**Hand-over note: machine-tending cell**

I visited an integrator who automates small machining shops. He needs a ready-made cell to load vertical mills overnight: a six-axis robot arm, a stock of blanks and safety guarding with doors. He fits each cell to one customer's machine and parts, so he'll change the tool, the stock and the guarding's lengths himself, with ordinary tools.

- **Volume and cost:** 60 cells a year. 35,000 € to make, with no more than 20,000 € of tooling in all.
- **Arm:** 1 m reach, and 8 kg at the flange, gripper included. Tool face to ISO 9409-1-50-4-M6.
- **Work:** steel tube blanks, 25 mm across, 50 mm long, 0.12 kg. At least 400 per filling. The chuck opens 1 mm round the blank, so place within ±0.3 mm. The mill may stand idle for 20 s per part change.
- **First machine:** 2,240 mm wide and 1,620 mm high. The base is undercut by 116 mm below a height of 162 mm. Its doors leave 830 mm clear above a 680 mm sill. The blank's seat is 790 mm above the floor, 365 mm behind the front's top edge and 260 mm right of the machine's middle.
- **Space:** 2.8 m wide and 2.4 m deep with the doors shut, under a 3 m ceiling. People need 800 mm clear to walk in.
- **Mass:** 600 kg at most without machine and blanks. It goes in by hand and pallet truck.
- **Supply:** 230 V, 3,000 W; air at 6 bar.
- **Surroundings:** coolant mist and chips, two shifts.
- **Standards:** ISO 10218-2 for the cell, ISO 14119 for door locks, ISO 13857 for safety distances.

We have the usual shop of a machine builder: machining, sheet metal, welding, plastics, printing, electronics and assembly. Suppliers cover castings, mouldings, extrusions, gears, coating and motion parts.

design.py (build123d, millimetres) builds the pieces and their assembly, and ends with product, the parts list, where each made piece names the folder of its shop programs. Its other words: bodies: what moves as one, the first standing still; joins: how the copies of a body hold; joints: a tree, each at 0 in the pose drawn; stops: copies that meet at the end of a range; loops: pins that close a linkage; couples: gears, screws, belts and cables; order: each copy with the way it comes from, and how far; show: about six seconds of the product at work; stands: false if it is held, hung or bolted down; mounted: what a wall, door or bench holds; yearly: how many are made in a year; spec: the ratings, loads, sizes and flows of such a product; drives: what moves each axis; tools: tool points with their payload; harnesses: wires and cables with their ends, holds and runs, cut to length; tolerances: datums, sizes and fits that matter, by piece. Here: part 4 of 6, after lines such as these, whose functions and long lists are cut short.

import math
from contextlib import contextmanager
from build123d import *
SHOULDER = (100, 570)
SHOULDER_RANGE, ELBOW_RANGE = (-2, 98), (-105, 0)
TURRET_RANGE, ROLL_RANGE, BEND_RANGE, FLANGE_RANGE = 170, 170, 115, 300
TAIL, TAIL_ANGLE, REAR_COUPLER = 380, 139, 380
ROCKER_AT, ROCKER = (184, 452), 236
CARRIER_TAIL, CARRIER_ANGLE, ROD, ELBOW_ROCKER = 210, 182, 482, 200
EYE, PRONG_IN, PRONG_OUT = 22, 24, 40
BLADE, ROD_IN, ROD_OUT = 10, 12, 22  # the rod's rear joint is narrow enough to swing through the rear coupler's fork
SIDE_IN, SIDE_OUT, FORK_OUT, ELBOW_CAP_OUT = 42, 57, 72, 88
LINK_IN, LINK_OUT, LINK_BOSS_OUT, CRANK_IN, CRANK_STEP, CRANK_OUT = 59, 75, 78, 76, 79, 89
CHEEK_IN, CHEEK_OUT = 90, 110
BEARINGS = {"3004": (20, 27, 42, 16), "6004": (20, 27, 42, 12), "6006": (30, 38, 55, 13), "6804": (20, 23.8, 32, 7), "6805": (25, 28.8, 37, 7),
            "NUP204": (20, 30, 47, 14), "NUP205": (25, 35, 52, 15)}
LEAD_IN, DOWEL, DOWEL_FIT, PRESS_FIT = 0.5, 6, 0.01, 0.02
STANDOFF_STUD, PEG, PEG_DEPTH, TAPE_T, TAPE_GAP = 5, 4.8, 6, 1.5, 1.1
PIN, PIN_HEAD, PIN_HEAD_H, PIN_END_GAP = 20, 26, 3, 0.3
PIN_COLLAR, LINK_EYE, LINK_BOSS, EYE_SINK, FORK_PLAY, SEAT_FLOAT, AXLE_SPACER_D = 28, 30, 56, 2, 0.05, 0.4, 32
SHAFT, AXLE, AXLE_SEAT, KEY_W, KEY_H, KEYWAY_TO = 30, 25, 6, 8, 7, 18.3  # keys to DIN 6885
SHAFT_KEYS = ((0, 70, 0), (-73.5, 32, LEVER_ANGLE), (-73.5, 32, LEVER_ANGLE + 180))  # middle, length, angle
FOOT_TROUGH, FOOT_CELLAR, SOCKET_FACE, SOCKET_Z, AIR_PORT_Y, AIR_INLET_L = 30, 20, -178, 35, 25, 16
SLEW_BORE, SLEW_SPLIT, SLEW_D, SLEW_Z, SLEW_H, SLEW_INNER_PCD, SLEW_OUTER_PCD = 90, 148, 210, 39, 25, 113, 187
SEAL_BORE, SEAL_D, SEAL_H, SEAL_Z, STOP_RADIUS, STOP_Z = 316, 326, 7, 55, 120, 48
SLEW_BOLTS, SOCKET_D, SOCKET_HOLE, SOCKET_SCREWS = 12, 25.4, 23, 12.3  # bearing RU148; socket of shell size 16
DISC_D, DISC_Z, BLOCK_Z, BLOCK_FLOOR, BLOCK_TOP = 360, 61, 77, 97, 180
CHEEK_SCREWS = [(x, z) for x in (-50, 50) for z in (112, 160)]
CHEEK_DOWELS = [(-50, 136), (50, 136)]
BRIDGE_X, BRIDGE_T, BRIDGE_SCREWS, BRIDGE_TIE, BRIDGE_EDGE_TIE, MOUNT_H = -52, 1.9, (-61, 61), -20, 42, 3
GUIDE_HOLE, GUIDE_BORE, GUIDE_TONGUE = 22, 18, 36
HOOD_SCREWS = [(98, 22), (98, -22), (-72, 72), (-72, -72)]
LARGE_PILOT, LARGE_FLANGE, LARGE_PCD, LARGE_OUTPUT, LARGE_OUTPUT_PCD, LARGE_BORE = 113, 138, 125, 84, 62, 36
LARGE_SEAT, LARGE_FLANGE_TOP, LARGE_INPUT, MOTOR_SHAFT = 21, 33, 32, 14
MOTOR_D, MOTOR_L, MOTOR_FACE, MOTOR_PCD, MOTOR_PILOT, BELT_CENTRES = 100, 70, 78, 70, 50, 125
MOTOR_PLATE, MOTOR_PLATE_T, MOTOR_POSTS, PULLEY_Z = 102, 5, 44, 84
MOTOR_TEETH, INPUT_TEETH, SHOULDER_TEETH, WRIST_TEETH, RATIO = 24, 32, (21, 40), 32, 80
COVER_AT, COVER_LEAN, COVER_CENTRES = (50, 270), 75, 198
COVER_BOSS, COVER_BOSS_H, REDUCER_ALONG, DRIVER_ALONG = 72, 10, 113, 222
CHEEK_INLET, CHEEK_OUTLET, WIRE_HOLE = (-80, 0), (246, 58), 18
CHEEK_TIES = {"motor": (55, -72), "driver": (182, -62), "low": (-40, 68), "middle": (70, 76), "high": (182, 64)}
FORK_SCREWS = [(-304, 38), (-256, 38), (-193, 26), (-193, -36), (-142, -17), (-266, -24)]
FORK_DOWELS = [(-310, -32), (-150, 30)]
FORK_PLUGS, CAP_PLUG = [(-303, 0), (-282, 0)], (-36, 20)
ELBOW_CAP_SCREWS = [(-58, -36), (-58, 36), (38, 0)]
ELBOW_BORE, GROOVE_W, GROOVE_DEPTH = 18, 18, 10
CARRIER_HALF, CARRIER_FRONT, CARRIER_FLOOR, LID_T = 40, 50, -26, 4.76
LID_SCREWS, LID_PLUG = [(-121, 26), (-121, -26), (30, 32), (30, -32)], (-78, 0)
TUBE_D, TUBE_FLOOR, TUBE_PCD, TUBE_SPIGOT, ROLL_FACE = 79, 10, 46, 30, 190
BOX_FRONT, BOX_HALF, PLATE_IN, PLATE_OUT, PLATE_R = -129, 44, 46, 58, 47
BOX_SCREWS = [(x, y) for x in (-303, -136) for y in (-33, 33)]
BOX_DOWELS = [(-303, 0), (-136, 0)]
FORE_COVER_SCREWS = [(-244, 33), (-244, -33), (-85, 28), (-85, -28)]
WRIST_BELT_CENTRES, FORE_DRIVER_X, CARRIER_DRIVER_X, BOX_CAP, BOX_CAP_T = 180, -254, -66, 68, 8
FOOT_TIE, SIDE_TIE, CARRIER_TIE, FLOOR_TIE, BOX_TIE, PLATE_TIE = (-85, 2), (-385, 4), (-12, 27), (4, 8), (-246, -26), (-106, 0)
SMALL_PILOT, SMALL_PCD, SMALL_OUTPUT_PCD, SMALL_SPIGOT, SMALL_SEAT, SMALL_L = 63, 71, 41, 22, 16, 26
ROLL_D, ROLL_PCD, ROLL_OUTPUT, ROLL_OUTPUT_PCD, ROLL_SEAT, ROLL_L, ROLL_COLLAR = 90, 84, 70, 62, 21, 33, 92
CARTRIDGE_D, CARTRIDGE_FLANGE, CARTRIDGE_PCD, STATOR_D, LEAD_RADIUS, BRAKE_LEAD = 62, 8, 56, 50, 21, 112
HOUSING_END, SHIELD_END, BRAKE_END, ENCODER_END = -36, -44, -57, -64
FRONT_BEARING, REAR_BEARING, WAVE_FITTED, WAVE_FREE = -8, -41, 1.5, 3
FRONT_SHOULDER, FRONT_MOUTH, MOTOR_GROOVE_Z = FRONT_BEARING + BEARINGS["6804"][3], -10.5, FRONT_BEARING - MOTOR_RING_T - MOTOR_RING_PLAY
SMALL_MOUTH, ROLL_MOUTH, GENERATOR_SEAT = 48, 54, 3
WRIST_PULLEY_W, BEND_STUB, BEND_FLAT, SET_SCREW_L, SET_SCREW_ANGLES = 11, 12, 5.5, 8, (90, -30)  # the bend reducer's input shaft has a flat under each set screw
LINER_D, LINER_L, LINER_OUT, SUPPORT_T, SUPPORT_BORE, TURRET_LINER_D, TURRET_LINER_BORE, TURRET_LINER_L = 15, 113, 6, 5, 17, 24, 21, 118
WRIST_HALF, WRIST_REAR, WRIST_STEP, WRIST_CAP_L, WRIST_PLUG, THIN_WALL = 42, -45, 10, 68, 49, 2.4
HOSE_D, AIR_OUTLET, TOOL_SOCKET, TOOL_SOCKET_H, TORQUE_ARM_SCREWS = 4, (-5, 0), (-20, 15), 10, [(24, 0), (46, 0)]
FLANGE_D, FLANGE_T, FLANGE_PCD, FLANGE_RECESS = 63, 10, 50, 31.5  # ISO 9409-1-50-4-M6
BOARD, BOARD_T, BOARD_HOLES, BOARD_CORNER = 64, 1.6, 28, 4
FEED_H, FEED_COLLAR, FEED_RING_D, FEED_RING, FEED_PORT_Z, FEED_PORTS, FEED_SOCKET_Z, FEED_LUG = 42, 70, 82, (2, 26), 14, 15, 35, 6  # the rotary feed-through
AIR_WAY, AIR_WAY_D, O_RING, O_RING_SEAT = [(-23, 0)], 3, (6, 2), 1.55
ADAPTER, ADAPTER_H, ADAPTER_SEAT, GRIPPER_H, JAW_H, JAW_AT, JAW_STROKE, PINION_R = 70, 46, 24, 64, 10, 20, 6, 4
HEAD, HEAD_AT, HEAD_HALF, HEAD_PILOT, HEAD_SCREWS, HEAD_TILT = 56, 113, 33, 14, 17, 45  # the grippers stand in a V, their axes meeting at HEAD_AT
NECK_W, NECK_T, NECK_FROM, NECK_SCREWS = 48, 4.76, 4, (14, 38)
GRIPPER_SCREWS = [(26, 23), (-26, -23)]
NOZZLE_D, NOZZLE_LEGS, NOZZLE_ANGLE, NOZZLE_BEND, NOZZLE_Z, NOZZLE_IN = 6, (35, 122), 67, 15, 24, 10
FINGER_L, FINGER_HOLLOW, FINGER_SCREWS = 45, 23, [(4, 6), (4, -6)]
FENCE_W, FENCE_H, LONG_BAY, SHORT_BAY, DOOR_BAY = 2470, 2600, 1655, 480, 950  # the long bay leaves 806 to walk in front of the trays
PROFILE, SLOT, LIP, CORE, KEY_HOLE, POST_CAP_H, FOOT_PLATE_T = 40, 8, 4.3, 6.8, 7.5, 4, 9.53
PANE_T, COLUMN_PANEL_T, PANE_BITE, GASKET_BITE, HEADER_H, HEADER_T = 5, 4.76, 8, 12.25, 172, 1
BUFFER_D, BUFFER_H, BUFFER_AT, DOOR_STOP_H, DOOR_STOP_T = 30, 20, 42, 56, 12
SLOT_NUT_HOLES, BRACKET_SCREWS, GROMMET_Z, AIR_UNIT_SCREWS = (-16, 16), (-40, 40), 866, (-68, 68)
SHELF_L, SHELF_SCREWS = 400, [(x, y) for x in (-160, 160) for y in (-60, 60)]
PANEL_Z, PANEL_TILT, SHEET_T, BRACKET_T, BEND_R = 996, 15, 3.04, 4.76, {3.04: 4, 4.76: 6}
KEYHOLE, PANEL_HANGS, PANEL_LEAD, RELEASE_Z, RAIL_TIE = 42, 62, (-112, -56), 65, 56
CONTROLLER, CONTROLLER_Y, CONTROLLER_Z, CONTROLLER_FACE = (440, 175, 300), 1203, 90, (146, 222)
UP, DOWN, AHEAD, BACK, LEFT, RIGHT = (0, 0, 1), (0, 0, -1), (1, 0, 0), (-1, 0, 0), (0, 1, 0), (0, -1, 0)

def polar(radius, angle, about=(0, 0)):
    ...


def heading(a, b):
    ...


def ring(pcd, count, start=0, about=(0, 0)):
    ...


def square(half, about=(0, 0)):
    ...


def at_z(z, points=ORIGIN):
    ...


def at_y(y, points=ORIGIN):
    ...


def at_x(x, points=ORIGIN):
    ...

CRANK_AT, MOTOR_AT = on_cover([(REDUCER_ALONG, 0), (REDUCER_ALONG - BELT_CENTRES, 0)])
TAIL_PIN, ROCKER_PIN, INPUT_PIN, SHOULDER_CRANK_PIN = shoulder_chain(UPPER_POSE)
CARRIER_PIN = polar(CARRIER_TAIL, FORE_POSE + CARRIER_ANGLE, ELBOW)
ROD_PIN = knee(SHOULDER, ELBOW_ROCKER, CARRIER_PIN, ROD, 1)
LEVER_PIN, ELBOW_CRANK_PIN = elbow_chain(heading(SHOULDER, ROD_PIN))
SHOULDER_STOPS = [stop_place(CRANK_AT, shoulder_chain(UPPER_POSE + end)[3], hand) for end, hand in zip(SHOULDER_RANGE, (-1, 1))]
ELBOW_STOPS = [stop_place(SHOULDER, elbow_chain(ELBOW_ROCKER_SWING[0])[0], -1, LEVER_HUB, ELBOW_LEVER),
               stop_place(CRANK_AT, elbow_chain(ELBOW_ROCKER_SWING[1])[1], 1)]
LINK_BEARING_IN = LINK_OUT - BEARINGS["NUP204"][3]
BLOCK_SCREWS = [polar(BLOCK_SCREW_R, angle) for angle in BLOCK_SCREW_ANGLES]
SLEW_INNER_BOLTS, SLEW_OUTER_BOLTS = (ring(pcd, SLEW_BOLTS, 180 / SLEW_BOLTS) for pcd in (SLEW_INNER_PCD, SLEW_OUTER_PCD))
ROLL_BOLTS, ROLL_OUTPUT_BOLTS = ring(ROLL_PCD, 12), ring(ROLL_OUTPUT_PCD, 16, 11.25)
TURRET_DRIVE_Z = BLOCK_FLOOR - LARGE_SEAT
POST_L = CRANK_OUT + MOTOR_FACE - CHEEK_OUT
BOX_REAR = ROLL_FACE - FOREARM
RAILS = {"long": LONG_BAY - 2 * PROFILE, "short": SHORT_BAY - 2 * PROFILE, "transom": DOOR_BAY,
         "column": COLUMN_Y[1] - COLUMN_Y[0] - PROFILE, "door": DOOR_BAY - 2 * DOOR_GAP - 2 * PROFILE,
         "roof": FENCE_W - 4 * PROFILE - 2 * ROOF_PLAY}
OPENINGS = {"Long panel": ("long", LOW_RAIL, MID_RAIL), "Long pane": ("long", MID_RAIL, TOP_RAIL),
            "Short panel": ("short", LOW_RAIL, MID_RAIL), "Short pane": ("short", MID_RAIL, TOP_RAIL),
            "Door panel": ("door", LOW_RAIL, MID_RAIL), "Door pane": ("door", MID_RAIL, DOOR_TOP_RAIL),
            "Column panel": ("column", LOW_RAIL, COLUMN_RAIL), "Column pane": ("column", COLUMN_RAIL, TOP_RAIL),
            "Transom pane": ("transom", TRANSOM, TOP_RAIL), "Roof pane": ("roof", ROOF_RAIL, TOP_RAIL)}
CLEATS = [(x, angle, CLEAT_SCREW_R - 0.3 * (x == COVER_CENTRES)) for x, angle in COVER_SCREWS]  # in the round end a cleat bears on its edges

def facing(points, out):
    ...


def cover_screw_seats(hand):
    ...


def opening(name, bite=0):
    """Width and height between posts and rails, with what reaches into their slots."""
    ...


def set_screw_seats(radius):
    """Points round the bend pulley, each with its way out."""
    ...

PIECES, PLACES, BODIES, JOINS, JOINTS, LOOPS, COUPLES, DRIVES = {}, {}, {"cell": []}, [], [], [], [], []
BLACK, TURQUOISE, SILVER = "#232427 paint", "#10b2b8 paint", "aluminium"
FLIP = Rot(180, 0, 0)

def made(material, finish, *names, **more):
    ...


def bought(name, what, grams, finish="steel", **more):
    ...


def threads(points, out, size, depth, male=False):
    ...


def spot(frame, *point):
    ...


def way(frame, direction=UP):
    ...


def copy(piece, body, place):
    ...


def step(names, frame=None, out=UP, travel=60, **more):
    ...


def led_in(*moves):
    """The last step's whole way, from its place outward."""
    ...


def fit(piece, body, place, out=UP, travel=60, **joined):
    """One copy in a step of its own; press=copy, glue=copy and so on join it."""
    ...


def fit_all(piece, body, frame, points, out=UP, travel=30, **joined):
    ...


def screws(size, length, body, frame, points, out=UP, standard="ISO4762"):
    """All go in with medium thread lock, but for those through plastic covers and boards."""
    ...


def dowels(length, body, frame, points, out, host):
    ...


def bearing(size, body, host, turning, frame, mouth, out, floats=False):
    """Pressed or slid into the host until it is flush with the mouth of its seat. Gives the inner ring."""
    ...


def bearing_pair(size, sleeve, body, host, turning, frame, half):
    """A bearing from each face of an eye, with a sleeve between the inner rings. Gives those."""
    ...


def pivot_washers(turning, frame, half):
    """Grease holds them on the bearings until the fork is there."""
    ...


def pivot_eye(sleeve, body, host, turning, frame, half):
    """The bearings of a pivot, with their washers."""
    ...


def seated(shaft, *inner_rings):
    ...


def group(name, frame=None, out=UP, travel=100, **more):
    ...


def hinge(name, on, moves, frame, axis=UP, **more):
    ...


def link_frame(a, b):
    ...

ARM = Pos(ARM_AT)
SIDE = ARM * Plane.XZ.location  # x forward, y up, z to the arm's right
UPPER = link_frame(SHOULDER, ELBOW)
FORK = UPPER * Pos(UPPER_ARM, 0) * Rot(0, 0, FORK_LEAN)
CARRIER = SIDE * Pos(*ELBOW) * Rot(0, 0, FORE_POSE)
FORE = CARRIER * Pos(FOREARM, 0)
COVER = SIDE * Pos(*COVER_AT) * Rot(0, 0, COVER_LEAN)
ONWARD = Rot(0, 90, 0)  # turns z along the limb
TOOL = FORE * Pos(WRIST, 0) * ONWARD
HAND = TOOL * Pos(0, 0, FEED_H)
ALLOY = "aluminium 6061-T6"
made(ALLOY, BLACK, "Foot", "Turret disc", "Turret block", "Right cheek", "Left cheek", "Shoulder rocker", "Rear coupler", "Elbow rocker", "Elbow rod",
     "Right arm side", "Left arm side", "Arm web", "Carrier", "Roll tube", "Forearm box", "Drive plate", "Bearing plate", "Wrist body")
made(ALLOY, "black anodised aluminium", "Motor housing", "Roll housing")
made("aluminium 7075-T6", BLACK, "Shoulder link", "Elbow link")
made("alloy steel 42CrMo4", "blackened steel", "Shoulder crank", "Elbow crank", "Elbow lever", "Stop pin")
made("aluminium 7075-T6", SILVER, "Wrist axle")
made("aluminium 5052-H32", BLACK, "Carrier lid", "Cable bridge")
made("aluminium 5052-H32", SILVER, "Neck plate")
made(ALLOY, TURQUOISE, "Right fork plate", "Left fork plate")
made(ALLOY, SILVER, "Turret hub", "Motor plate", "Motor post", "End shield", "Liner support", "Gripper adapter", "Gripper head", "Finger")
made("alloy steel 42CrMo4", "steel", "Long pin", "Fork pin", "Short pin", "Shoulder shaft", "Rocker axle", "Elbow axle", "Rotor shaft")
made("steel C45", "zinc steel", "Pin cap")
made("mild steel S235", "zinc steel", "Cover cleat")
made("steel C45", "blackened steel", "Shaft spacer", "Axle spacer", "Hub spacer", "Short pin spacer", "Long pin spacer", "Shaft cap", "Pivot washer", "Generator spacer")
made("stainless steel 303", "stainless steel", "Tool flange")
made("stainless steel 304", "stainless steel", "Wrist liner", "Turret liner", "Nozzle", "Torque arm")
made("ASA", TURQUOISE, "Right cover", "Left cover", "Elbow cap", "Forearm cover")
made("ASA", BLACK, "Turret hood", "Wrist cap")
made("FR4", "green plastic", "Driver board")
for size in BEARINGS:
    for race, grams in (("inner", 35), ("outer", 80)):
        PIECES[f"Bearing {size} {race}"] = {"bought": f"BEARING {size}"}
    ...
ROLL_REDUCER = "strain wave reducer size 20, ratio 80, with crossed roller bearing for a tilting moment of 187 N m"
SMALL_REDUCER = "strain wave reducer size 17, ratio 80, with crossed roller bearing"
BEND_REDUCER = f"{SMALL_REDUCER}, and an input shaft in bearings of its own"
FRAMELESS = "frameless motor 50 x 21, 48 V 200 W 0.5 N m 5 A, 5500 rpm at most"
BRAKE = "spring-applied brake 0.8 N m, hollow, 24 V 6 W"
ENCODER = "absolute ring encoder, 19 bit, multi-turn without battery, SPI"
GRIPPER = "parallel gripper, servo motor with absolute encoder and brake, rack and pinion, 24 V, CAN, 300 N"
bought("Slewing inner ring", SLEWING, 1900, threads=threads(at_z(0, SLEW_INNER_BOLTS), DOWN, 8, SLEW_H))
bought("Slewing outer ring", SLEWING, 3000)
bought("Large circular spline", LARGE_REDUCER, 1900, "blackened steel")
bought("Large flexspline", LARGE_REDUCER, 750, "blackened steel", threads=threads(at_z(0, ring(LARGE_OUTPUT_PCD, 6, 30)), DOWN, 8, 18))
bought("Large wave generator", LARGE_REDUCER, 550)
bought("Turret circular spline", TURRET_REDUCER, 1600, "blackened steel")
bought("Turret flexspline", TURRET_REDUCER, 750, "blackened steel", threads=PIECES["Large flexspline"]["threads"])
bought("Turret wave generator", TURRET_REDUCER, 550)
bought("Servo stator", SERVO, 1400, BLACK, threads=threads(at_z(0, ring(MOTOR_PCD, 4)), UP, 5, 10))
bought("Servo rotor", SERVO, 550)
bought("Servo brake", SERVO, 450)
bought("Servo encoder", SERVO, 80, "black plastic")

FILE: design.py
bought("Motor pulley", f"timing pulley HTD 5M, {MOTOR_TEETH} teeth, bore 14 with keyway", 40, SILVER)
bought("Input pulley", f"timing pulley HTD 5M, {INPUT_TEETH} teeth, bore 32 with keyway", 45, SILVER)
bought("Shoulder motor pulley", f"timing pulley HTD 5M, {SHOULDER_TEETH[0]} teeth, bore 14 with keyway", 30, SILVER)
bought("Shoulder input pulley", f"timing pulley HTD 5M, {SHOULDER_TEETH[1]} teeth, bore 32 with keyway", 90, SILVER)
bought("Wrist pulley", f"timing pulley HTD 3M, {WRIST_TEETH} teeth, bore 20, flanged", 12, SILVER)
bought("Bend pulley", f"timing pulley HTD 3M, {WRIST_TEETH} teeth, bore {BEND_STUB} H7, tapped for two set screws M4", 16, SILVER,
       threads=[threads([point], out, 4, SET_SCREW_L)[0] for point, out in set_screw_seats(BEND_FLAT + SET_SCREW_L)])
PIECES["Set screw"] = {"bought": f"ISO4026 M4x{SET_SCREW_L}", "finish": "blackened steel"}
bought("Drive belt", "toothed belt HTD 390-5M-15", 25, "black rubber", material="rubber")
bought("Shoulder belt", "toothed belt HTD 405-5M-15", 26, "black rubber", material="rubber")
bought("Wrist belt", "toothed belt HTD 456-3M-9", 11, "black rubber", material="rubber")
bought("Small circular spline", SMALL_REDUCER, 380, "blackened steel")
bought("Small flexspline", SMALL_REDUCER, 170, threads=threads(at_z(0, ring(SMALL_OUTPUT_PCD, 8, 22.5)), DOWN, 3, 9))
bought("Small wave generator", SMALL_REDUCER, 65)
bought("Roll circular spline", ROLL_REDUCER, 480, "blackened steel")
bought("Roll flexspline", ROLL_REDUCER, 540, threads=threads(at_z(0, ROLL_OUTPUT_BOLTS), DOWN, 3, 9))
bought("Roll wave generator", ROLL_REDUCER, 115)
bought("Bend circular spline", BEND_REDUCER, 420, "blackened steel")
bought("Bend flexspline", BEND_REDUCER, 170, threads=PIECES["Small flexspline"]["threads"])
bought("Bend wave generator", BEND_REDUCER, 120)
bought("Wrist stator", FRAMELESS, 130, "copper")
bought("Wrist rotor", FRAMELESS, 48)
bought("Wrist brake", BRAKE, 170)
bought("Wrist brake disc", BRAKE, 15)
bought("Wrist encoder", ENCODER, 20, "black plastic")
bought("Wrist encoder ring", ENCODER, 12)
bought("Turret seal", "axial lip seal 316 x 326 x 7, NBR", 35, "black rubber", material="rubber NBR")
bought("Axle bush", "sleeve grommet 17 x 15 x 20", 2, "black rubber", material="rubber")
bought("Hose coupler", "push-in union for 4 mm hose, in a self-adhesive clip", 5, "black plastic")
bought("Earth stud", "earth stud M4 with toothed washer and nut", 3, "zinc steel", threads=threads(at_z(0), UP, 4, 4.5, True))
bought("Stop buffer", "polyurethane buffer sleeve 14 x 22 x 10, 90 Shore A", 3, "black rubber", material="rubber")
bought("Wave washer", f"bearing preload wave washer 26.6 x 31.4 x 0.3, free height {WAVE_FREE}, 30 N at {WAVE_FITTED}", 0.5, material="spring steel",
       flexible=True)
bought("Box cap", f"sealing cap {BOX_CAP} x {BOX_CAP_T}, NBR on steel", 35, "black rubber", material="rubber NBR")
for name in ("Forearm gasket", "Wrist gasket"):
    bought(name, "self-adhesive closed-cell NBR foam tape 2.4 x 1.5", 1, "black rubber", material="rubber NBR")
bought("Liner bush", "push-on end bush for 15 mm tube", 1, "black plastic", material="nylon PA6")
bought("Liner bearing", f"polymer plain bearing {LINER_D} x {SUPPORT_BORE} x {SUPPORT_T}", 0.4, "grey plastic", material="nylon PA6")
bought("Rotor cap", "sealing cap 16 x 4, NBR on steel", 1.5, "black rubber", material="rubber NBR")
bought("Snap ring", "bore snap ring SB 47", 4, "blackened steel", material="spring steel", flexible=True)
bought("Motor snap ring", "bore snap ring SB 32", 1.3, "blackened steel", material="spring steel", flexible=True)
FEED_THROUGH = "rotary feed-through for flange ISO 9409-1-50-4-M6: one air way 8 bar, four slip rings of 3 A between M8 sockets"
bought("Feed-through shaft", FEED_THROUGH, 420, SILVER)
bought("Feed-through ring", FEED_THROUGH, 230, "black anodised aluminium", threads=threads([(FEED_PORTS, -WRIST_HALF, FEED_PORT_Z)], RIGHT, 5, 7))
PIECES["O-ring"] = {"bought": "ORING {}x{}".format(*O_RING), "material": "rubber NBR"}
bought("Diamond pin", "diamond locating pin 6 x 16, hardened, straight, with press shank", 3)
bought("Rocker key", "parallel key DIN 6885 A 8 x 7 x 70, width ground to h6", 30)
bought("Lever key", "parallel key DIN 6885 A 8 x 7 x 32, width ground to h6", 13)
for name, length in (("Short standoff", 10), ("Long standoff", 22)):
    bought(name, f"hexagon standoff M3 x {length}, male and female", round(length / 4.5), "zinc steel",
           threads=threads(at_z(0), UP, 3, STANDOFF_STUD, True) + threads(at_z(length), UP, 3, STANDOFF_STUD + 2))
bought("Port plug", "blanking plug M8 for a spare air port", 5, "zinc steel", threads=threads(at_z(0), UP, 8, 4.5, True))  # no spare lines lie behind them
bought("Cap plug", "blanking plug for a hole of 8", 5, "zinc steel")
bought("Air outlet", "bulkhead push-in fitting M8 for 4 mm hose", 10, "chrome", threads=threads(at_z(0), UP, 8, AIR_INLET_L, True))
bought("Air inlet", "rotary bulkhead push-in fitting M8 for 4 mm hose", 12, "chrome", threads=PIECES["Air outlet"]["threads"])  # its inner collet turns
bought("Air fitting", "push-in fitting M5 for 4 mm hose", 6, "chrome", threads=threads(at_z(0), UP, 5, 5, True))
bought("Tool socket", "screw-in panel socket M8, four ways, with leads", 8, "chrome", threads=PIECES["Air inlet"]["threads"])
bought("Arm socket", "flange socket, shell size 16, 19 crimp contacts of 13 A", 60, "zinc steel")
bought("Gripper", GRIPPER, 530, SILVER)
bought("Gripper pinion", GRIPPER, 90)
bought("Gripper jaw", GRIPPER, 35, threads=threads(at_z(JAW_H, FINGER_SCREWS), UP, 4, 8))

bought("Loom grommet", "split strain relief grommet 18 x 7.8", 4, "black rubber", material="rubber")
bought("Guide grommet", f"open grommet {GUIDE_HOLE} x {GUIDE_BORE} for 2 mm sheet", 2, "black rubber", material="rubber NBR")
bought("Hub bush", "sleeve grommet 21 x 19 x 15", 2, "black rubber", material="rubber NBR")
bought("Tie mount", "self-adhesive cable tie mount 12 x 12", 1, "black plastic")
bought("Peg mount", f"push-in cable tie mount 12 x 12 for a hole of {PEG}", 1, "black plastic", material="nylon PA6")

UNITS, TIES = {}, {}  # for each axis its motor's frame and parts, and its driver; the cable ties by name


def mount(name, host, body, frame, point, out, along, bundle=7.8, peg=False):
    """A tie mount on a face, and the tie that holds the bundle on it. Beside joints and belts it is pegged in a hole."""
    place = frame * Plane(origin=point, x_dir=along, z_dir=out).location
    pad = fit("Peg mount", body, place, UP, 25, press=host) if peg else fit("Tie mount", body, place, UP, 25, glue=host)
    TIES[name] = {"tie": pad, "at": spot(place, 0, 0, MOUNT_H + bundle / 2), "along": way(place, AHEAD)}


def driver(axis, body, frame, standoff="Short standoff", height=10):
    posts = fit_all(standoff, body, frame, at_z(0, square(BOARD_HOLES)), travel=8)
    UNITS.setdefault(axis, {}).update(posts=posts, board=fit("Driver board", body, frame * Pos(0, 0, height)), board_frame=frame * Pos(0, 0, height))
    screws(3, 6, body, frame, at_z(height + BOARD_T, square(BOARD_HOLES)))


def large_drive(axis, joint, frame, output, sense):
    """Reducer, servo motor and belt on the turret. The frame lies on the reducer's output face, the motor toward -x."""
    motor = frame * Pos(-BELT_CENTRES, 0, MOTOR_FACE)
    shaft, rotor = f"{axis} input", f"{axis} rotor"
    kind = "Turret" if axis == "turret" else "Large"
    stage = ("Shoulder motor pulley", "Shoulder input pulley", "Shoulder belt") if axis == "shoulder" else ("Motor pulley", "Input pulley", "Drive belt")
    _, flexspline, generator = step([copy(f"{kind} circular spline", "turret", frame), copy(f"{kind} flexspline", output, frame * Rot(0, 0, sense)),
                                     copy(f"{kind} wave generator", shaft, frame)], frame, UP, 110)
    screws(6, 25, "turret", frame, at_z(LARGE_FLANGE_TOP, ring(LARGE_PCD, 8, 22.5)))
    if axis != "turret":
        fit_all("Motor post", "turret", motor, at_z(-POST_L, square(MOTOR_POSTS)), travel=10)
    with group(f"{axis} motor", motor):
        parts = step([copy("Servo stator", "turret", motor), copy("Servo rotor", rotor, motor), copy("Servo brake", "turret", motor),
                      copy("Servo encoder", "turret", motor)])
        plate = fit("Motor plate", "turret", motor)
        screws(5, 12, "turret", motor, at_z(MOTOR_PLATE_T, ring(MOTOR_PCD, 4)), standard="ISO10642")
        small = fit(stage[0], rotor, motor * Pos(0, 0, PULLEY_Z - MOTOR_FACE), press=parts[1])
    screws(5, 12 if axis == "turret" else 75, "turret", motor, at_z(MOTOR_PLATE_T, square(MOTOR_POSTS)))
    large = fit(stage[1], shaft, frame * Pos(0, 0, PULLEY_Z), press=generator)
    belt = step([copy(stage[2], "turret", frame * Pos(0, 0, PULLEY_Z))], in_place="wound")[0]  # slid over the plain pulley
    hinge(shaft, "turret", shaft, frame * Pos(0, 0, 60))
    hinge(rotor, "turret", rotor, motor * Pos(0, 0, -25))
    COUPLES.append({"follows": shaft, "drive": joint, "ratio": -RATIO if axis == "shoulder" else RATIO, "between": [generator, flexspline], "unit": True})
    COUPLES.append({"follows": rotor, "drive": shaft, "between": [small, large], "belt": belt})
    UNITS.setdefault(axis, {}).update(frame=motor, stator=parts[0], rotor=parts[1], brake=parts[2], encoder=parts[3], plate=plate)


def cartridge(axis, body, frame, driving, case="Motor housing", lined=False):
    """A frameless motor with brake and encoder. The frame lies on its flange's face, the shaft's end toward +z.

    driving: the wave generator or pulley. It is pressed on while the shaft's bare rear end stands on the anvil. Gives its copy."""
    rotor = f"{axis} rotor"
    with group(f"{axis} cartridge", frame, UP, 75):
        housing = fit(case, body, frame)
        front = bearing("6804", body, housing, rotor, frame, (0, 0, FRONT_BEARING), DOWN)
        fit("Motor snap ring", body, frame * Pos(0, 0, MOTOR_GROOVE_Z), DOWN, 35, snap=housing)
        stator = fit("Wrist stator", body, frame, DOWN, glue=housing)
        with group(f"{axis} rotor", frame, DOWN):
            shaft = fit("Rotor shaft", rotor, frame)
            magnets = fit("Wrist rotor", rotor, frame, DOWN, glue=shaft)
        fit("Generator spacer", rotor, frame * Pos(0, 0, -1), UP, 20)
        wheel = fit(driving, rotor, frame * Pos(0, 0, GENERATOR_SEAT), UP, 20, press=shaft)
        floating = frame * Pos(0, 0, REAR_BEARING)
        _, rear = step([copy("Bearing 6804 outer", body, floating), copy("Bearing 6804 inner", rotor, floating)], frame, DOWN, 40)
        seated(shaft, front, rear)
        fit("Wave washer", body, floating * Pos(0, 0, -WAVE_FITTED), DOWN, 40)
        fit("End shield", body, frame, DOWN)
        brake, disc = step([copy("Wrist brake", body, frame), copy("Wrist brake disc", rotor, frame)], frame, DOWN)
        encoder, scale = step([copy("Wrist encoder", body, frame), copy("Wrist encoder ring", rotor, frame)], frame, DOWN)
        seated(shaft, disc)
        JOINS.append([scale, shaft, "glue"])
        if lined:
            fit("Liner bearing", body, frame, DOWN, 10, press=fit("Liner support", body, frame, DOWN))
        screws(3, 35 + lined * SUPPORT_T, body, frame, at_z(ENCODER_END - lined * SUPPORT_T, ring(CARTRIDGE_PCD, 3, 30)), DOWN)
    hinge(rotor, body, rotor, frame * Pos(0, 0, -20))
    UNITS.setdefault(axis, {}).update(frame=frame, stator=stator, rotor=magnets, brake=brake, encoder=encoder)
    return wheel


def inline_drive(axis, body, output, face, kind, case, length, lined=False):
    """Cartridge and reducer in line; the cup slides over the wave generator. The frame lies on the output face and looks out of it. Gives the cup."""
    generator = cartridge(axis, body, face * Pos(0, 0, -length), f"{kind} wave generator", case, lined)
    if not lined:  # keeps the grease out of the hollow shaft
        fit("Rotor cap", f"{axis} rotor", face * Pos(0, 0, GENERATOR_SEAT - length), UP, 15, press=f"Rotor shaft-{len(PLACES['Rotor shaft'])}")
    _, flexspline = step([copy(f"{kind} circular spline", body, face * FLIP), copy(f"{kind} flexspline", output, face * FLIP)], face, UP, 30)
    COUPLES.append({"follows": f"{axis} rotor", "drive": axis, "ratio": -RATIO, "between": [generator, flexspline], "unit": True})
    return flexspline


def stop_pins(body, host, frame, points, out):
    for place in facing(points, out):
        fit("Stop buffer", body, frame * place, UP, 20, press=fit("Stop pin", body, frame * place, UP, 25, press=host))


def pin_end(body, frame, z):
    """The cap and screw at the end of a pin that points to -z."""
    fit("Pin cap", body, frame * Pos(0, 0, z) * FLIP, UP, 10)
    screws(5, 12, body, frame, at_z(z - PIN_HEAD_H - 0.5), DOWN, "ISO10642")


def pivot(piece, body, frame, outside, inner_rings):
    seated(fit(piece, body, frame * Pos(0, 0, outside - PIN_HEAD_H), UP, 2 * outside), *inner_rings)
    pin_end(body, frame, PIN_HEAD_H - outside)


def pin_in_link(body, frame, inner_ring, arm, arm_place):
    """A crank or lever goes into a link's bearing by its pin. The frame's z looks outward."""
    seated(fit(arm, body, arm_place), inner_ring)
    pin_end(body, frame, LINK_BEARING_IN)


def build_wrist():
    body = fit("Wrist body", "wrist", FORE)
    with group("drive side", FORE, UP, 30):
        fit("Drive plate", "forearm", FORE * Pos(0, 0, PLATE_IN))
        driver("wrist bend", "forearm", FORE * Pos(FORE_DRIVER_X, 0, PLATE_IN) * FLIP)
        reducer = FORE * Pos(0, 0, WRIST_HALF)
        _, flexspline, generator = step([copy("Bend circular spline", "forearm", reducer), copy("Bend flexspline", "wrist", reducer),
                                         copy("Bend wave generator", "wrist bend input", reducer)], reducer)
        screws(4, 20, "forearm", reducer, at_z(SMALL_L, ring(SMALL_PCD, 6)))
    screws(3, 12, "wrist", FORE, at_z(WRIST_HALF - 6, ring(SMALL_OUTPUT_PCD, 8, 22.5)), DOWN)
    axle = fit("Wrist axle", "wrist", FORE * FLIP, press=body)
    fit("Axle bush", "wrist", FORE * FLIP * Pos(0, 0, PLATE_IN + BEARINGS["6805"][3]), press=axle)
    inline_drive("flange roll", "wrist", "flange", TOOL * Pos(0, 0, -FLANGE_T), "Small", "Motor housing", SMALL_L)
    screws(4, 25, "wrist", TOOL, at_z(-FLANGE_T - SMALL_SEAT, ring(SMALL_PCD, 6)))
    fit_all("Air outlet", "wrist", FORE, at_y(-WRIST_HALF, [AIR_OUTLET]), RIGHT)
    fit_all("Tool socket", "wrist", FORE, at_y(-WRIST_HALF, [TOOL_SOCKET]), RIGHT)
    fit("Tool flange", "flange", TOOL * Pos(0, 0, -FLANGE_T))
    screws(3, 12, "flange", TOOL, at_z(-4, ring(SMALL_OUTPUT_PCD, 8, 22.5)))
    driver("flange roll", "wrist", FORE * Pos(WRIST_REAR, 0) * Rot(0, -90, 0))
    rim = FORE * Pos(WRIST_REAR + WRIST_STEP, 0) * Rot(0, -90, 0)
    fit("Wrist gasket", "wrist", rim, glue=body)
    fit("Wrist cap", "wrist", rim * Pos(0, 0, TAPE_GAP), UP, 70)
    for turn in (Pos(), FLIP):
        screws(3, 8, "wrist", FORE * turn, [(WRIST_REAR + WRIST_STEP / 2, WRIST_HALF, 0)], LEFT, "ISO7380")
    hinge("wrist bend input", "forearm", "wrist bend input", reducer * Pos(0, 0, 20))
    COUPLES.append({"follows": "wrist bend input", "drive": "wrist bend", "ratio": -RATIO, "between": [generator, flexspline], "unit": True})
    return axle, generator


def build_forearm():
    carrier = fit("Carrier", "carrier", CARRIER)
    rod_rings = pivot_eye("Short pin spacer", "carrier", carrier, "elbow rod", CARRIER * Pos(*polar(CARRIER_TAIL, CARRIER_ANGLE)), EYE)
    axles = [fit("Elbow axle", "carrier", CARRIER * turn, press=carrier) for turn in (Pos(), FLIP)]
    mount("carrier", carrier, "carrier", CARRIER, (*CARRIER_TIE, -PRONG_IN), UP, BACK, peg=True)
    led_in(way(CARRIER, (0, 0, PEG_DEPTH)), way(CARRIER, (0, 30, 0)))
    mount("carrier floor", carrier, "carrier", CARRIER, *at_y(CARRIER_FLOOR, [FLOOR_TIE]), LEFT, AHEAD, peg=True)
    mount("roll leads", carrier, "carrier", CARRIER, (-4, CARRIER_FLOOR, -14), LEFT, BACK, 3.8)
    pipe = CARRIER * Pos(CARRIER_FRONT, 0) * ONWARD
    fit("Roll tube", "carrier", pipe)
    screws(5, 20, "carrier", pipe, at_z(TUBE_FLOOR, ring(TUBE_PCD, 6, 30)))
    face = CARRIER * Pos(ROLL_FACE, 0) * ONWARD
    cup = inline_drive("forearm roll", "carrier", "forearm", face, "Roll", "Roll housing", ROLL_L, lined=True)
    screws(3, 30, "carrier", face, at_z(-ROLL_SEAT, ROLL_BOLTS))
    mouth = face * Pos(0, 0, LINER_OUT)
    with group("liner", face, UP, LINER_L + 10):  # its front bush stops it on the cup, and the plain bearing holds it true while the glue sets
        liner = fit("Wrist liner", "forearm", mouth * FLIP, glue=cup)
        fit("Liner bush", "forearm", mouth, press=liner)
    fit("Liner bush", "forearm", mouth * FLIP * Pos(0, 0, LINER_L), press=liner)
    led_in(way(CARRIER, (-70, 0, 0)), way(CARRIER, (0, 60, 0)))
    driver("forearm roll", "carrier", CARRIER * Pos(CARRIER_DRIVER_X, CARRIER_FLOOR) * Rot(-90, 0, 0))
    box = fit("Forearm box", "forearm", FORE, AHEAD)
    mount("box", box, "forearm", FORE, *at_y(6 - BOX_HALF, [BOX_TIE]), LEFT, AHEAD, peg=True)
    led_in(way(FORE, (0, PEG_DEPTH, 0)), way(FORE, (0, 0, -40)))
    screws(3, 20, "forearm", FORE, at_x(BOX_REAR + 14, ROLL_OUTPUT_BOLTS), AHEAD)
    fit_all("Box cap", "forearm", FORE, at_x(BOX_FRONT - LEAD_IN), AHEAD, press=box)
    for z, out in ((PLATE_IN, UP), (-PLATE_IN, DOWN)):
        dowels(16, "forearm", FORE, at_z(z, BOX_DOWELS), out, box)
    with group("wrist", FORE, UP, 120):
        wrist_axle, generator = build_wrist()
    screws(5, 16, "forearm", FORE, at_z(PLATE_OUT - 5.5, BOX_SCREWS))
    motor = FORE * Pos(-WRIST_BELT_CENTRES, 0, PLATE_OUT + CARTRIDGE_FLANGE)
    pulleys = [cartridge("wrist bend", "forearm", motor, "Wrist pulley")]
    screws(4, 16, "forearm", motor, at_z(0, ring(SMALL_PCD, 6)))
    level = motor * Pos(WRIST_BELT_CENTRES, 0, GENERATOR_SEAT)
    pulleys.append(fit("Bend pulley", "wrist bend input", level))  # it slides on, so no press force goes through the reducer's bearings
    for point, out in set_screw_seats(BEND_FLAT + SET_SCREW_L):
        fit_all("Set screw", "wrist bend input", level, [point], out, SET_SCREW_L + 2)
    belt = step([copy("Wrist belt", "forearm", level)], in_place="wound")[0]  # slid over the plain pulley
    COUPLES.append({"follows": "wrist bend rotor", "drive": "wrist bend input", "between": pulleys, "belt": belt})
    with group("bearing side", FORE, DOWN, 60):
        plate = fit("Bearing plate", "forearm", FORE * FLIP * Pos(0, 0, PLATE_IN))
        seated(wrist_axle, bearing("6805", "forearm", plate, "wrist", FORE, (0, 0, -PLATE_IN), UP))
        mount("forearm", plate, "forearm", FORE, (*PLATE_TIE, -PLATE_OUT), DOWN, AHEAD, 4.6, peg=True)
        fit("Hose coupler", "forearm", FORE_COUPLER, glue=plate)
    screws(5, 16, "forearm", FORE, at_z(5.5 - PLATE_OUT, BOX_SCREWS), DOWN)
    return axles, rod_rings


def build_upper_arm():
    """The arm from the shoulder on, with its rod, rear coupler and rocker."""
    rocker_frame, rod, coupler = link_frame(SHOULDER, ROD_PIN), link_frame(ROD_PIN, CARRIER_PIN), link_frame(TAIL_PIN, ROCKER_PIN)
    web = fit("Arm web", "upper arm", FORK)
    shaft_rings, elbow_rings = [], []

    def arm_side(hand, sign, out):
        dowels(30, "upper arm", FORK, at_z(sign * SIDE_IN, FORK_DOWELS), out, web)
        with group(f"{hand} arm side", UPPER, out, 70):
            side = fit(f"{hand} arm side", "upper arm", UPPER * Pos(0, 0, sign * SIDE_IN))
            shaft_rings.append(bearing("6006", "upper arm", side, "elbow rocker", UPPER, (0, 0, sign * SIDE_OUT), out))
            if hand == "Right":
                mount("arm side", side, "upper arm", FORK, (*SIDE_TIE, SIDE_OUT), UP, AHEAD, peg=True)
        with group(f"{hand} fork plate", UPPER, out, 40):
            plate = fit(f"{hand} fork plate", "upper arm", FORK * Pos(0, 0, sign * SIDE_OUT))
            elbow_rings.append(bearing("6006", "upper arm", plate, "carrier", FORK, (0, 0, sign * SIDE_OUT), (0, 0, -sign)))
            fit_all("Port plug", "upper arm", FORK, at_z(sign * FORK_OUT, FORK_PLUGS), out)
            if hand == "Right":
                mount("fork", plate, "upper arm", FORK, (-104, 0, SIDE_OUT + GROOVE_DEPTH), DOWN, AHEAD)
        screws(6, 35, "upper arm", FORK, at_z(sign * (FORK_OUT - 6.5), FORK_SCREWS), out)

    arm_side("Right", 1, UP)
    with group("forearm", UPPER, DOWN, 160):
        axles, front_rings = build_forearm()
    with group("shoulder shaft", UPPER, DOWN, 170):
        shaft = fit("Shoulder shaft", "elbow rocker", rocker_frame)
        fit("Rocker key", "elbow rocker", rocker_frame * Pos(SHAFT / 2 - 4, 0, SHAFT_KEYS[0][0]), AHEAD)
        rocker = fit("Elbow rocker", "elbow rocker", rocker_frame, UP, 160)
        eye = rocker_frame * Pos(ELBOW_ROCKER, 0)
        rear_ring = bearing("3004", "elbow rocker", rocker, "elbow rod", eye, (0, 0, BLADE - EYE_SINK), UP, floats=True)
        pivot_washers("elbow rod", eye, BLADE)
    arm_side("Left", -1, DOWN)
    seated(shaft, *shaft_rings)
    for axle, inner in zip(axles, elbow_rings):
        seated(axle, inner)
    for z, _, angle in SHAFT_KEYS[1:]:
        fit("Lever key", "elbow rocker", rocker_frame * Rot(0, 0, angle) * Pos(SHAFT / 2 - 4, 0, z), AHEAD, 10)
    fit("Shaft spacer", "elbow rocker", UPPER * Pos(0, 0, SIDE_OUT))
    fit("Elbow rod", "elbow rod", rod, LEFT, 80)
    pivot("Short pin", "elbow rod", rod, ROD_OUT, [rear_ring])
    pivot("Fork pin", "elbow rod", rod * Pos(ROD, 0), PRONG_OUT, front_rings)
    with group("rear coupler", coupler, RIGHT, 80):
        bar = fit("Rear coupler", "rear coupler", coupler)
        rings = pivot_eye("Long pin spacer", "rear coupler", bar, "upper arm", coupler, PRONG_OUT)
    pivot("Long pin", "upper arm", coupler, SIDE_OUT, rings)
    lever = link_frame(ROCKER_AT, ROCKER_PIN)
    with group("shoulder rocker", SIDE, RIGHT, 100):
        rocker = fit("Shoulder rocker", "shoulder rocker", lever)
        rings = pivot_eye("Short pin spacer", "shoulder rocker", rocker, "rear coupler", lever * Pos(ROCKER, 0), EYE)
        hub_rings = bearing_pair("NUP205", "Hub spacer", "shoulder rocker", rocker, "turret", lever, PRONG_OUT)
        seated(fit("Rocker axle", "turret", lever, UP, 140), *hub_rings)
        for turn in (Pos(), FLIP):
            fit("Axle spacer", "turret", lever * turn * Pos(0, 0, PRONG_OUT))
    pivot("Fork pin", "rear coupler", coupler * Pos(REAR_COUPLER, 0), PRONG_OUT, rings)
    return shaft


def build_cheek(hand, axis, turn, shaft, stops, crank_end, driven_end):
    """A cheek with its drive, crank and link. With turn, z looks outward on either side."""
    out = UP if hand == "Right" else DOWN
    inward = (0, 0, -out[2])
    plate = fit(f"{hand} cheek", "turret", SIDE * Pos(0, 0, out[2] * CHEEK_IN))
    seated(shaft, bearing("6006", "turret", plate, "elbow rocker", SIDE, (*SHOULDER, out[2] * CHEEK_IN), inward))
    stop_pins("turret", plate, SIDE, at_z(out[2] * CHEEK_IN, stops), inward)
    crank_body, link_body = f"{axis} crank", f"{axis} link"
    large_drive(axis, crank_body, COVER * Pos(REDUCER_ALONG, 0) * turn * Pos(0, 0, CRANK_OUT), crank_body, out[2] * (heading(CRANK_AT, crank_end) - COVER_LEAN))
    driver(axis, "turret", COVER * Pos(DRIVER_ALONG, 0) * turn * Pos(0, 0, CHEEK_OUT))
    cleats = [CHEEKS[axis] * Pos(x, 0) * Rot(0, 0, out[2] * angle - 90) * Pos(0, r) for x, angle, r in CLEATS]
    step([copy("Cover cleat", "turret", place) for place in cleats], CHEEKS[axis], UP, 20)
    screws(4, 10, "turret", Pos(), [spot(place, 0, 0, SHEET_T) for place in cleats], way(CHEEKS[axis]), "ISO7380")
    for name, angle, bundle in (("motor", 0, 6.8), ("driver", 18, 6.8), ("low", 22, 8.6), ("middle", 0, 7), ("high", -12, 7)):
        mount(f"{axis} {name}", plate, "turret", CHEEKS[axis], (*CHEEK_TIES[name], 0), UP, (*polar(1, angle), 0), bundle if hand == "Right" else 6.8, peg=True)
    if hand == "Right":
        fit("Hose coupler", "turret", COUPLER, glue="Large circular spline-1")  # the loom parts here, so that the turret's belt comes off over it
        outlet = CHEEKS[axis] * Pos(*CHEEK_OUTLET)
        TIES["cheek"] = {"by": fit("Loom grommet", "turret", outlet, press=plate), "at": spot(outlet, 0, 0, -6), "along": way(outlet, DOWN)}
    arm, bar = link_frame(CRANK_AT, crank_end) * turn, link_frame(crank_end, driven_end) * turn
    far_end = bar * Pos(math.dist(crank_end, driven_end), 0)
    with group(f"{axis} crank", arm, DOWN, 40):
        rod = fit(link_body.capitalize(), link_body, bar * Pos(0, 0, LINK_IN))
        first = bearing("NUP204", link_body, rod, crank_body, bar, (0, 0, LINK_OUT), UP)
        second = bearing("NUP204", link_body, rod, f"{axis} rocker", far_end, (0, 0, LINK_OUT), UP)
        for eye in (bar, far_end):
            fit("Snap ring", link_body, eye * Pos(0, 0, LINK_OUT), UP, 10, snap=rod)
        pin_in_link(crank_body, bar, first, crank_body.capitalize(), arm * Pos(0, 0, CRANK_IN))
        if axis == "elbow":
            pin_in_link("elbow rocker", far_end, second, "Elbow lever", link_frame(SHOULDER, driven_end) * turn)
        else:
            seated(fit("Long pin", "shoulder rocker", far_end * Pos(0, 0, LINK_OUT), UP, 120), second)
    screws(8, 20, crank_body, arm, at_z(CRANK_IN + 8.5, ring(LARGE_OUTPUT_PCD, 6, 30)), DOWN)

def build_turret_base():
    """The reducer's cup has to run true to 0.03, and the four pilots between it and its spline leave 0.02 as drawn. What their tolerances add is taken out here:
    the outer ring is drawn tight while a dial gauge on the inner ring sweeps the spline, and hub and foot while the motor turns slowly and so centres the cup."""
    turret = fit("Turret block", "turret", ARM)
    disc = fit("Turret disc", "turret", ARM * Pos(0, 0, DISC_Z), DOWN)
    screws(6, 20, "turret", ARM, at_z(DISC_Z + 10, BLOCK_SCREWS), DOWN)
    fit_all("Stop pin", "turret", ARM, [(-STOP_RADIUS, 0, DISC_Z)], DOWN, press=disc)
    large_drive("turret", "turret", ARM * Pos(0, 0, TURRET_DRIVE_Z), "cell", 0)
    driver("turret", "turret", UNITS["turret"]["frame"] * Pos(0, 0, MOTOR_PLATE_T), "Long standoff", 22)
    for y, out in ((CHEEK_IN, LEFT), (-CHEEK_IN, RIGHT)):
        dowels(16, "turret", ARM, at_y(y, CHEEK_DOWELS), out, turret)
    for name, y, bundle in (("block right", -80, 8.6), ("block left", 80, 6.2)):
        mount(name, turret, "turret", ARM, (-6, y, BLOCK_TOP), UP, AHEAD, bundle)
    race = ARM * Pos(0, 0, SLEW_Z)
    step([copy("Slewing outer ring", "turret", race), copy("Slewing inner ring", "cell", race)], ARM, DOWN)
    screws(8, 25, "turret", race, at_z(8.5, SLEW_OUTER_BOLTS), DOWN)
    hub = fit("Turret hub", "cell", race * Pos(0, 0, 5), DOWN)
    fit("Turret liner", "cell", race * Pos(0, 0, 21), UP, TURRET_LINER_L + 10, glue=hub)
    fit_all("Hub bush", "cell", race, at_z(5), DOWN, press=hub)
    with group("cable bridge", ARM, UP, 40):
        bridge = fit("Cable bridge", "turret", ARM * Pos(BRIDGE_X, 0, BLOCK_TOP))
        fit("Guide grommet", "turret", ARM * Pos(0, 0, BLOCK_TOP), snap=bridge)
    screws(3, 8, "turret", ARM, [(BRIDGE_X, y, BLOCK_TOP + BRIDGE_T) for y in BRIDGE_SCREWS], standard="ISO7380")
    with group("foot", ARM, DOWN):
        foot = fit("Foot", "cell", ARM)
        mount("foot", foot, "cell", ARM, (*FOOT_TIE, FOOT_CELLAR), DOWN, AHEAD, 9.6, peg=True)
        fit("Turret seal", "cell", ARM * Pos(0, 0, SEAL_Z), press=foot)
        stop_pins("cell", foot, ARM, [(STOP_RADIUS, 0, STOP_Z)], UP)
        fit_all("Arm socket", "cell", ARM, [(SOCKET_FACE, 0, SOCKET_Z)], BACK)
        screws(3, 8, "cell", ARM, at_x(SOCKET_FACE - 3, square(SOCKET_SCREWS, (0, SOCKET_Z))), BACK)
        fit_all("Air inlet", "cell", ARM, [(SOCKET_FACE, AIR_PORT_Y, SOCKET_Z)], BACK)
    screws(8, 35, "cell", ARM, at_z(FOOT_CELLAR, SLEW_INNER_BOLTS), DOWN)
    screws(8, 70, "cell", ARM, at_z(FOOT_CELLAR, ring(LARGE_OUTPUT_PCD, 6, 30)), DOWN)


def close_cheek(sign):
    out = (0, 0, sign)
    screws(8, 20, "turret", SIDE, at_z(sign * (CHEEK_OUT - 8.5), [ROCKER_AT]), out)
    end = CHEEK_IN + BEARINGS["6006"][3]
    fit_all("Shaft cap", "elbow rocker", SIDE, at_z(sign * end, [SHOULDER]), out)
    screws(8, 20, "elbow rocker", SIDE, at_z(sign * (end + 6), [SHOULDER]), out, "ISO10642")


def build_feed_through():
    shaft, _ = step([copy("Feed-through shaft", "flange", TOOL), copy("Feed-through ring", "wrist", TOOL)])
    fit("Diamond pin", "flange", TOOL * Pos(FLANGE_PCD / 2, 0, 8) * FLIP, UP, 12, press=shaft)
    fit_all("Air fitting", "wrist", TOOL, [(FEED_PORTS, -WRIST_HALF, FEED_PORT_Z)], RIGHT)


def build_adapter():
    adapter = fit("Gripper adapter", "flange", HAND)
    fit("Diamond pin", "flange", HAND * Pos(FLANGE_PCD / 2, 0, 8) * FLIP, UP, 12, press=adapter)
    fit_all("O-ring", "flange", HAND, at_z(O_RING_SEAT / 2, AIR_WAY), DOWN)
    fit("Nozzle", "flange", HAND * Rot(0, 0, 90) * Pos(0, ADAPTER / 2 - NOZZLE_IN, NOZZLE_Z), LEFT, 20, glue=adapter)


def fit_neck(turn):
    bed = HAND * Rot(0, 0, turn) * Plane.XZ.offset(HEAD_HALF).location
    plate = fit("Neck plate", "flange", bed)
    screws(6, 16, "flange", bed, [(0, y, NECK_T) for y in NECK_SCREWS], standard="ISO7380")
    return plate, bed


def build_head():
    _, first = fit_neck(0)
    fit("Gripper head", "flange", first * Pos(0, HEAD_AT, -HEAD_HALF) * Rot(0, 0, HEAD_TILT), DOWN)
    plate, second = fit_neck(180)
    for bed in (first, second):
        screws(6, 16, "flange", bed, [(0, HEAD_AT + y, NECK_T) for y in (-HEAD_SCREWS, HEAD_SCREWS)], standard="ISO7380")
    mount("neck", plate, "flange", second, (-16, 58, NECK_T), UP, LEFT, 3)


def fit_gripper(name, frame):
    sides = {f"{name} jaw": frame * Pos(JAW_AT, 0, GRIPPER_H - 6), f"{name} counter jaw": frame * Rot(0, 0, 180) * Pos(JAW_AT, 0, GRIPPER_H - 6)}
    case, pinion, *jaws = step([copy("Gripper", "flange", frame), copy("Gripper pinion", f"{name} pinion", frame),
                                *[copy("Gripper jaw", body, place) for body, place in sides.items()]], frame)
    screws(5, 16, "flange", frame, at_z(6, GRIPPER_SCREWS))
    for body, place in sides.items():
        fit("Finger", body, place * Pos(0, 0, JAW_H))
        screws(4, 12, body, place, at_z(JAW_H + 6, FINGER_SCREWS))
        JOINTS.append({"name": body, "type": "slide", "on": "flange", "moves": body, "at": spot(place), "axis": way(place, AHEAD), "range": [0, JAW_STROKE]})
    hinge(f"{name} pinion", "flange", f"{name} pinion", frame * Pos(0, 0, GRIPPER_H - 10))
    COUPLES.append({"follows": f"{name} pinion", "drive": f"{name} jaw", "ratio": -math.degrees(1 / PINION_R), "between": [pinion, jaws[0]], "unit": True})
    COUPLES.append({"follows": f"{name} counter jaw", "drive": f"{name} pinion", "ratio": -math.radians(PINION_R), "between": [jaws[1], pinion], "unit": True})
    DRIVES.append({"joint": f"{name} jaw", "by": [case, pinion], "rated": 300, "peak": 300, "speed": 40, "brake": True})


def build_arm():
    with group("upper arm"):
        shaft = build_upper_arm()
    with group("right cheek", SIDE, UP, 130):
        build_cheek("Right", "shoulder", Pos(), shaft, SHOULDER_STOPS, SHOULDER_CRANK_PIN, INPUT_PIN)
    close_cheek(1)
    pin_end("shoulder rocker", SIDE * Pos(*INPUT_PIN), LINK_OUT - 2 * (SIDE_OUT - PIN_HEAD_H))
    with group("turret base", path=[[0, 12, 0], [0, 0, -200]]):
        build_turret_base()
    screws(10, 25, "turret", SIDE, at_z(CHEEK_OUT - 10.5, CHEEK_SCREWS))
    with group("left cheek", SIDE, DOWN, 130):  # two setting pins hold its crank and lever meanwhile
        build_cheek("Left", "elbow", FLIP, shaft, ELBOW_STOPS, ELBOW_CRANK_PIN, LEVER_PIN)
    close_cheek(-1)
    screws(10, 25, "turret", SIDE, at_z(10.5 - CHEEK_OUT, CHEEK_SCREWS), DOWN)
    # the tool comes off with four screws, a plug and a push-in fitting, and leaves a plain flange
    underside = FORE * Plane.XZ.offset(WRIST_HALF).location
    fit("Torque arm", "wrist", underside)
    screws(4, 8, "wrist", underside, at_z(SHEET_T, TORQUE_ARM_SCREWS), standard="ISO7380")
    with group("feed-through", TOOL, UP, 40):
        build_feed_through()
    with group("gripper adapter", TOOL, UP, 40):
        build_adapter()
    screws(6, 75, "flange", HAND, at_z(ADAPTER_SEAT, ring(FLANGE_PCD, 4, 45)))
    build_head()
    for name, frame in GRIPPERS.items():
        fit_gripper(name, frame)
    # the covers go on over the wiring
    step([copy("Turret hood", "turret", ARM * Pos(0, 0, BLOCK_TOP))], path=[[0, 0, 36], [-320, 0, 0]])
    screws(4, 10, "turret", ARM, at_z(BLOCK_TOP + 4, HOOD_SCREWS))
    led_in([0, 0, 32], [400, 0, 0])
    for hand, turn, sign in (("Right", Pos(), 1), ("Left", FLIP, -1)):
        rim = COVER * turn * Pos(0, 0, CHEEK_OUT)
        fit(f"{hand} cover", "turret", rim, UP, 100)
        for seat in cover_screw_seats(sign):
            screws(4, 8, "turret", rim * seat, at_z(0), standard="ISO10642")
        cap = fit("Elbow cap", "upper arm", FORK * turn * Pos(0, 0, FORK_OUT))
        screws(3, 10, "upper arm", FORK * turn, at_z(FORK_OUT + 4, ELBOW_CAP_SCREWS), UP, "ISO10642")
        fit_all("Cap plug", "upper arm", FORK * turn, at_z(ELBOW_CAP_OUT, [CAP_PLUG]), glue=cap)
        fit("Forearm gasket", "forearm", FORE * turn * Pos(0, 0, PLATE_OUT), glue="Drive plate-1" if sign > 0 else "Bearing plate-1")
        fit("Forearm cover", "forearm", FORE * turn * Pos(0, 0, PLATE_OUT))
        screws(3, 10, "forearm", FORE * turn, at_z(PLATE_OUT + 4, FORE_COVER_SCREWS), UP, "ISO10642")
    lid = CARRIER * Pos(0, CARRIER_HALF) * Rot(-90, 0, 0)
    with group("carrier lid", lid, UP, 40):
        fit("Carrier lid", "carrier", lid)
        fit_all("Port plug", "carrier", lid, at_z(LID_T, [LID_PLUG]))
    screws(3, 10, "carrier", lid, at_z(LID_T, LID_SCREWS), standard="ISO7380")


CHEEKS = {"shoulder": COVER * Pos(0, 0, CHEEK_OUT), "elbow": COVER * FLIP * Pos(0, 0, CHEEK_OUT)}
COUPLER, FORE_COUPLER = COVER * Pos(REDUCER_ALONG, 46, CRANK_OUT + 56), FORE * Pos(-130, 17, -PLATE_OUT) * FLIP
WIRED_AFTER, WRIST_WIRED_AFTER = "Shaft cap-2", "Wrist gasket-1"
GRIPPERS = {name: HAND * Pos(0, 0, HEAD_AT) * Rot(0, tilt, 0) * Pos(0, 0, HEAD / 2) * Rot(0, 0, 90) for name, tilt in (("blank", HEAD_TILT), ("part", -HEAD_TILT))}

hinge("turret", "cell", "turret", ARM * Pos(0, 0, SLEW_Z + SLEW_H / 2), range=[-TURRET_RANGE, TURRET_RANGE])
# The elbow's crank stands on the turret, so shoulder and elbow limit each other: the controller keeps the elbow rocker within its swing.
# Each has its whole range with the other near the middle, so the other has to move there first
hinge("shoulder", "turret", "upper arm", UPPER, range=SHOULDER_RANGE, after={"elbow": -52})
hinge("elbow", "upper arm", "carrier", CARRIER, range=ELBOW_RANGE, after={"shoulder": 35.5})
hinge("forearm roll", "carrier", "forearm", CARRIER * Pos(ROLL_FACE - 6, 0), AHEAD, range=[-ROLL_RANGE, ROLL_RANGE])
hinge("wrist bend", "forearm", "wrist", FORE, range=[-BEND_RANGE, BEND_RANGE])
hinge("flange roll", "wrist", "flange", TOOL * Pos(0, 0, -FLANGE_T - 6), range=[-FLANGE_RANGE, FLANGE_RANGE])
for body, on, point in (("shoulder crank", "turret", CRANK_AT), ("shoulder link", "shoulder crank", SHOULDER_CRANK_PIN), ("shoulder rocker", "turret", ROCKER_AT),
                        ("rear coupler", "upper arm", TAIL_PIN), ("elbow crank", "turret", CRANK_AT), ("elbow link", "elbow crank", ELBOW_CRANK_PIN),
                        ("elbow rocker", "turret", SHOULDER), ("elbow rod", "elbow rocker", ROD_PIN)):
    across = {"crank": CHEEK_IN + 10, "link": LINK_OUT - 6}.get(body.split()[1], 0) * (1 if "shoulder" in body else -1)
    hinge(body, on, body, SIDE * Pos(*point, across))
for between, point, across in ((["shoulder link", "shoulder rocker"], INPUT_PIN, LINK_OUT - 6), (["rear coupler", "shoulder rocker"], ROCKER_PIN, 0),
                               (["elbow link", "elbow rocker"], LEVER_PIN, 6 - LINK_OUT), (["elbow rod", "carrier"], CARRIER_PIN, 0)):
    LOOPS.append({"between": between, "at": spot(SIDE, *point, across), "axis": way(SIDE)})


made("aluminium 6063-T6", SILVER, "Side post", "Corner post", "Column post", "Console post", "Hinge stile", "Lock stile", "Roof stile",
     *[f"{rail.capitalize()} rail" for rail in RAILS])
made("PC", "clear", "Short pane", "Door pane", "Column pane", "Transom pane", "Filler pane")
made(ALLOY, SILVER, "Door stop")
# Wider than the shop's saw and router take, so the sheet's supplier saws it
bought("Long pane", "clear polycarbonate sheet 5 mm, sawn to {:.0f} x {:.0f}".format(*opening("Long pane", PANE_BITE)), 15200, "clear", material="PC")
bought("Roof pane", "clear polycarbonate sheet 5 mm, sawn to {:.0f} x {:.0f}".format(*opening("Roof pane", PANE_BITE)), 12600, "clear", material="PC")
made("phenolic laminate", "#1b1b1d plastic", "Long panel", "Short panel", "Door panel")
made("PC", "#10b2b8 plastic", "Long header", "Short header", "Column header", "Transom header")
made("aluminium 5052-H32", "#c4c4c6 paint", "Column panel")
made("aluminium 5052-H32", BLACK, "Panel bracket", "Controller shelf", "Tray floor", "Tray grid", "Filler panel")
made("mild steel S235", "zinc steel", "Foot plate", "Double foot plate", "Post tie", "Rail tie")
made("mild steel S235", BLACK, "Base plate", "Base leg", "Base brace", "Base pad", "Tray arm", "Tray bar", "End plate")
for name in OPENINGS:
    bought(f"{name} gasket", f"EPDM glazing channel for slot 8, {2 * sum(opening(name)):.0f} mm long", round(sum(opening(name)) / 12), "grey rubber",
           material="rubber EPDM")
LOCK = "guard lock with two monitored contacts and escape release, 24 V"
CONSOLE, HAND_PANEL = "operator console 24 V with emergency stop, selector and two lit buttons", "hand panel with touch screen, emergency stop and enabling switch"
CONTROLLER_UNIT = ("robot controller 230 V 3000 W: mains switch and fuse, contactor, 48 V 55 A supply with brake chopper and four fused outputs, "
                   "24 V supply with fused outputs, safety relay, machine interface")
MILL, MILL_GREY, MILL_DARK = "vertical machining centre with robot interface", "#c9c7ca paint", "#3b3c3f paint"
bought("Post cap", "end cap 40 x 40", 7, "black plastic")
bought("Stile cap", "flat end cap 40 x 40 x 2", 4, "grey plastic")
bought("Slot nut", "double slot nut M5 for slot 8", 28, "zinc steel", threads=threads([(0, y, 0) for y in SLOT_NUT_HOLES], UP, 5, 6))
for hand in ("Right", "Left"):
    for half in ("pin", "socket"):
        bought(f"{hand} hinge {half} leaf", f"lift-off hinge 80 long, {hand.lower()} hand, {half} leaf", 85, "stainless steel")
PIECES["Lock nut"] = {"bought": "ISO7040 M6", "finish": "zinc steel"}
bought("Handle", "bow handle, 150 between holes", 90, "black plastic")
bought("Guard lock", LOCK, 380, "#f2c500 plastic", threads=threads([(0, RELEASE_Z, 0)], DOWN, 6, 10))
bought("Escape release", LOCK, 30, "#d3202a plastic", threads=threads(at_z(0), UP, 6, 8, True))
bought("Guard lock head", LOCK, 90, "black plastic")
bought("Lock actuator", "angled actuator for a guard lock", 110, "blackened steel")
for length in (25, 30):  # ISO 14119: neither lock nor actuator comes off with common tools
    bought(f"One-way screw M5x{length}", f"one-way safety screw M5 x {length}, stainless", 5, "stainless steel", threads=threads(at_z(0), UP, 5, length, True))
bought("Door buffer", f"rubber buffer {BUFFER_D} x {BUFFER_H} with stud M8 x 10, 300 N/mm", 28, "black rubber", material="rubber",
       threads=threads(at_z(0), UP, 8, 10, True))
bought("Console", CONSOLE, 480, "#d4d4d6 plastic")
bought("Console face", CONSOLE, 40, "black plastic")
bought("Console stop button", CONSOLE, 20, "#d3202a plastic")
bought("Console yellow button", CONSOLE, 10, "#f2c500 plastic")
bought("Console green button", CONSOLE, 10, "#22c32e plastic")
bought("Hand panel", HAND_PANEL, 1900, "#2f3033 plastic")
bought("Cable reel", "spring cable reel for a hand panel, with latch, 17 ways and 5 m of screened cable", 3500, "black plastic")
bought("Hand panel screen", HAND_PANEL, 70, "#14606a plastic")
bought("Hand panel stop button", HAND_PANEL, 20, "#d3202a plastic")
bought("Controller", CONTROLLER_UNIT, 14000, BLACK,
       threads=threads([(y, 0, x - CONTROLLER[0] / 2) for x, y in SHELF_SCREWS], RIGHT, 6, 14))
bought("Cable bush", "sleeve grommet 7.5 x 6.2 x 42", 1, "black rubber", material="rubber")
bought("Grommet", "cable grommet 22 x 13", 4, "black rubber", material="rubber")
bought("Air unit", "air unit 6 bar: lockable valve, filter regulator, pressure switch, blow-off valve 24 V", 750, SILVER)
bought("Blank", "sawn blank, steel tube 25 x 5 x 50", 123, "steel", prop=True)
for name, grams, finish in (("enclosure", 350, MILL_GREY), ("base", 1700, MILL_DARK), ("head", 650, MILL_DARK), ("tool changer", 150, MILL_GREY),
                            ("spindle", 13, "steel"), ("carousel", 40, "#77787a paint"), ("cabinet", 90, MILL_GREY), ("table", 150, "cast iron"), ("pendant", 25, "#46474b paint"),
                            ("saddle", 150, "#77787a paint"), ("track", 10, "stainless steel"), ("door", 14, MILL_DARK), ("door pane", 3, "clear"), ("door handle", 0.4, "chrome"),
                            ("stop button", 0.02, "#d3202a plastic"), ("start button", 0.01, "#6fb52c plastic"), ("hold button", 0.01, "#d3202a plastic")):
    bought(f"Mill {name}", MILL, grams * 1000, finish, prop=True)
bought("Mill window", MILL, 3000, "clear", prop=True)

MOUNTED, STOPS, POST_TOPS, CONTROLS = [], [], [], {}


def upright(x, y, out):
    """A frame on the floor whose y is up and whose z looks along out."""
    return Plane(origin=(x, y, 0), x_dir=Vector(UP).cross(Vector(out)), z_dir=out).location


STANDING = Rot(-90, 0, 0)  # in an upright frame: a profile stands with its closed face outward
FRONT = upright(0, FENCE_W / 2, BACK)


def rail_place(kind, frame, level):
    return frame * Pos(-RAILS[kind] / 2, level) * Plane(origin=(0, 0, 0), x_dir=RIGHT, z_dir=AHEAD).location


def rail(kind, body, frame, level, top):
    """A rail with a button screw in each end; their heads slide down the posts' slots, and are drawn tight through the posts at once."""
    place = rail_place(kind, frame, level)
    piece = f"{kind.capitalize()} rail"
    with group(f"{kind} rail {len(PLACES.get(piece, [])) + 1}", frame, LEFT, top - level + 30):
        fit(piece, body, place)
        screws(8, 20, body, place, at_z(RAILS[kind] + LIP), UP, "ISO7380")
        screws(8, 20, body, place, at_z(-LIP), DOWN, "ISO7380")
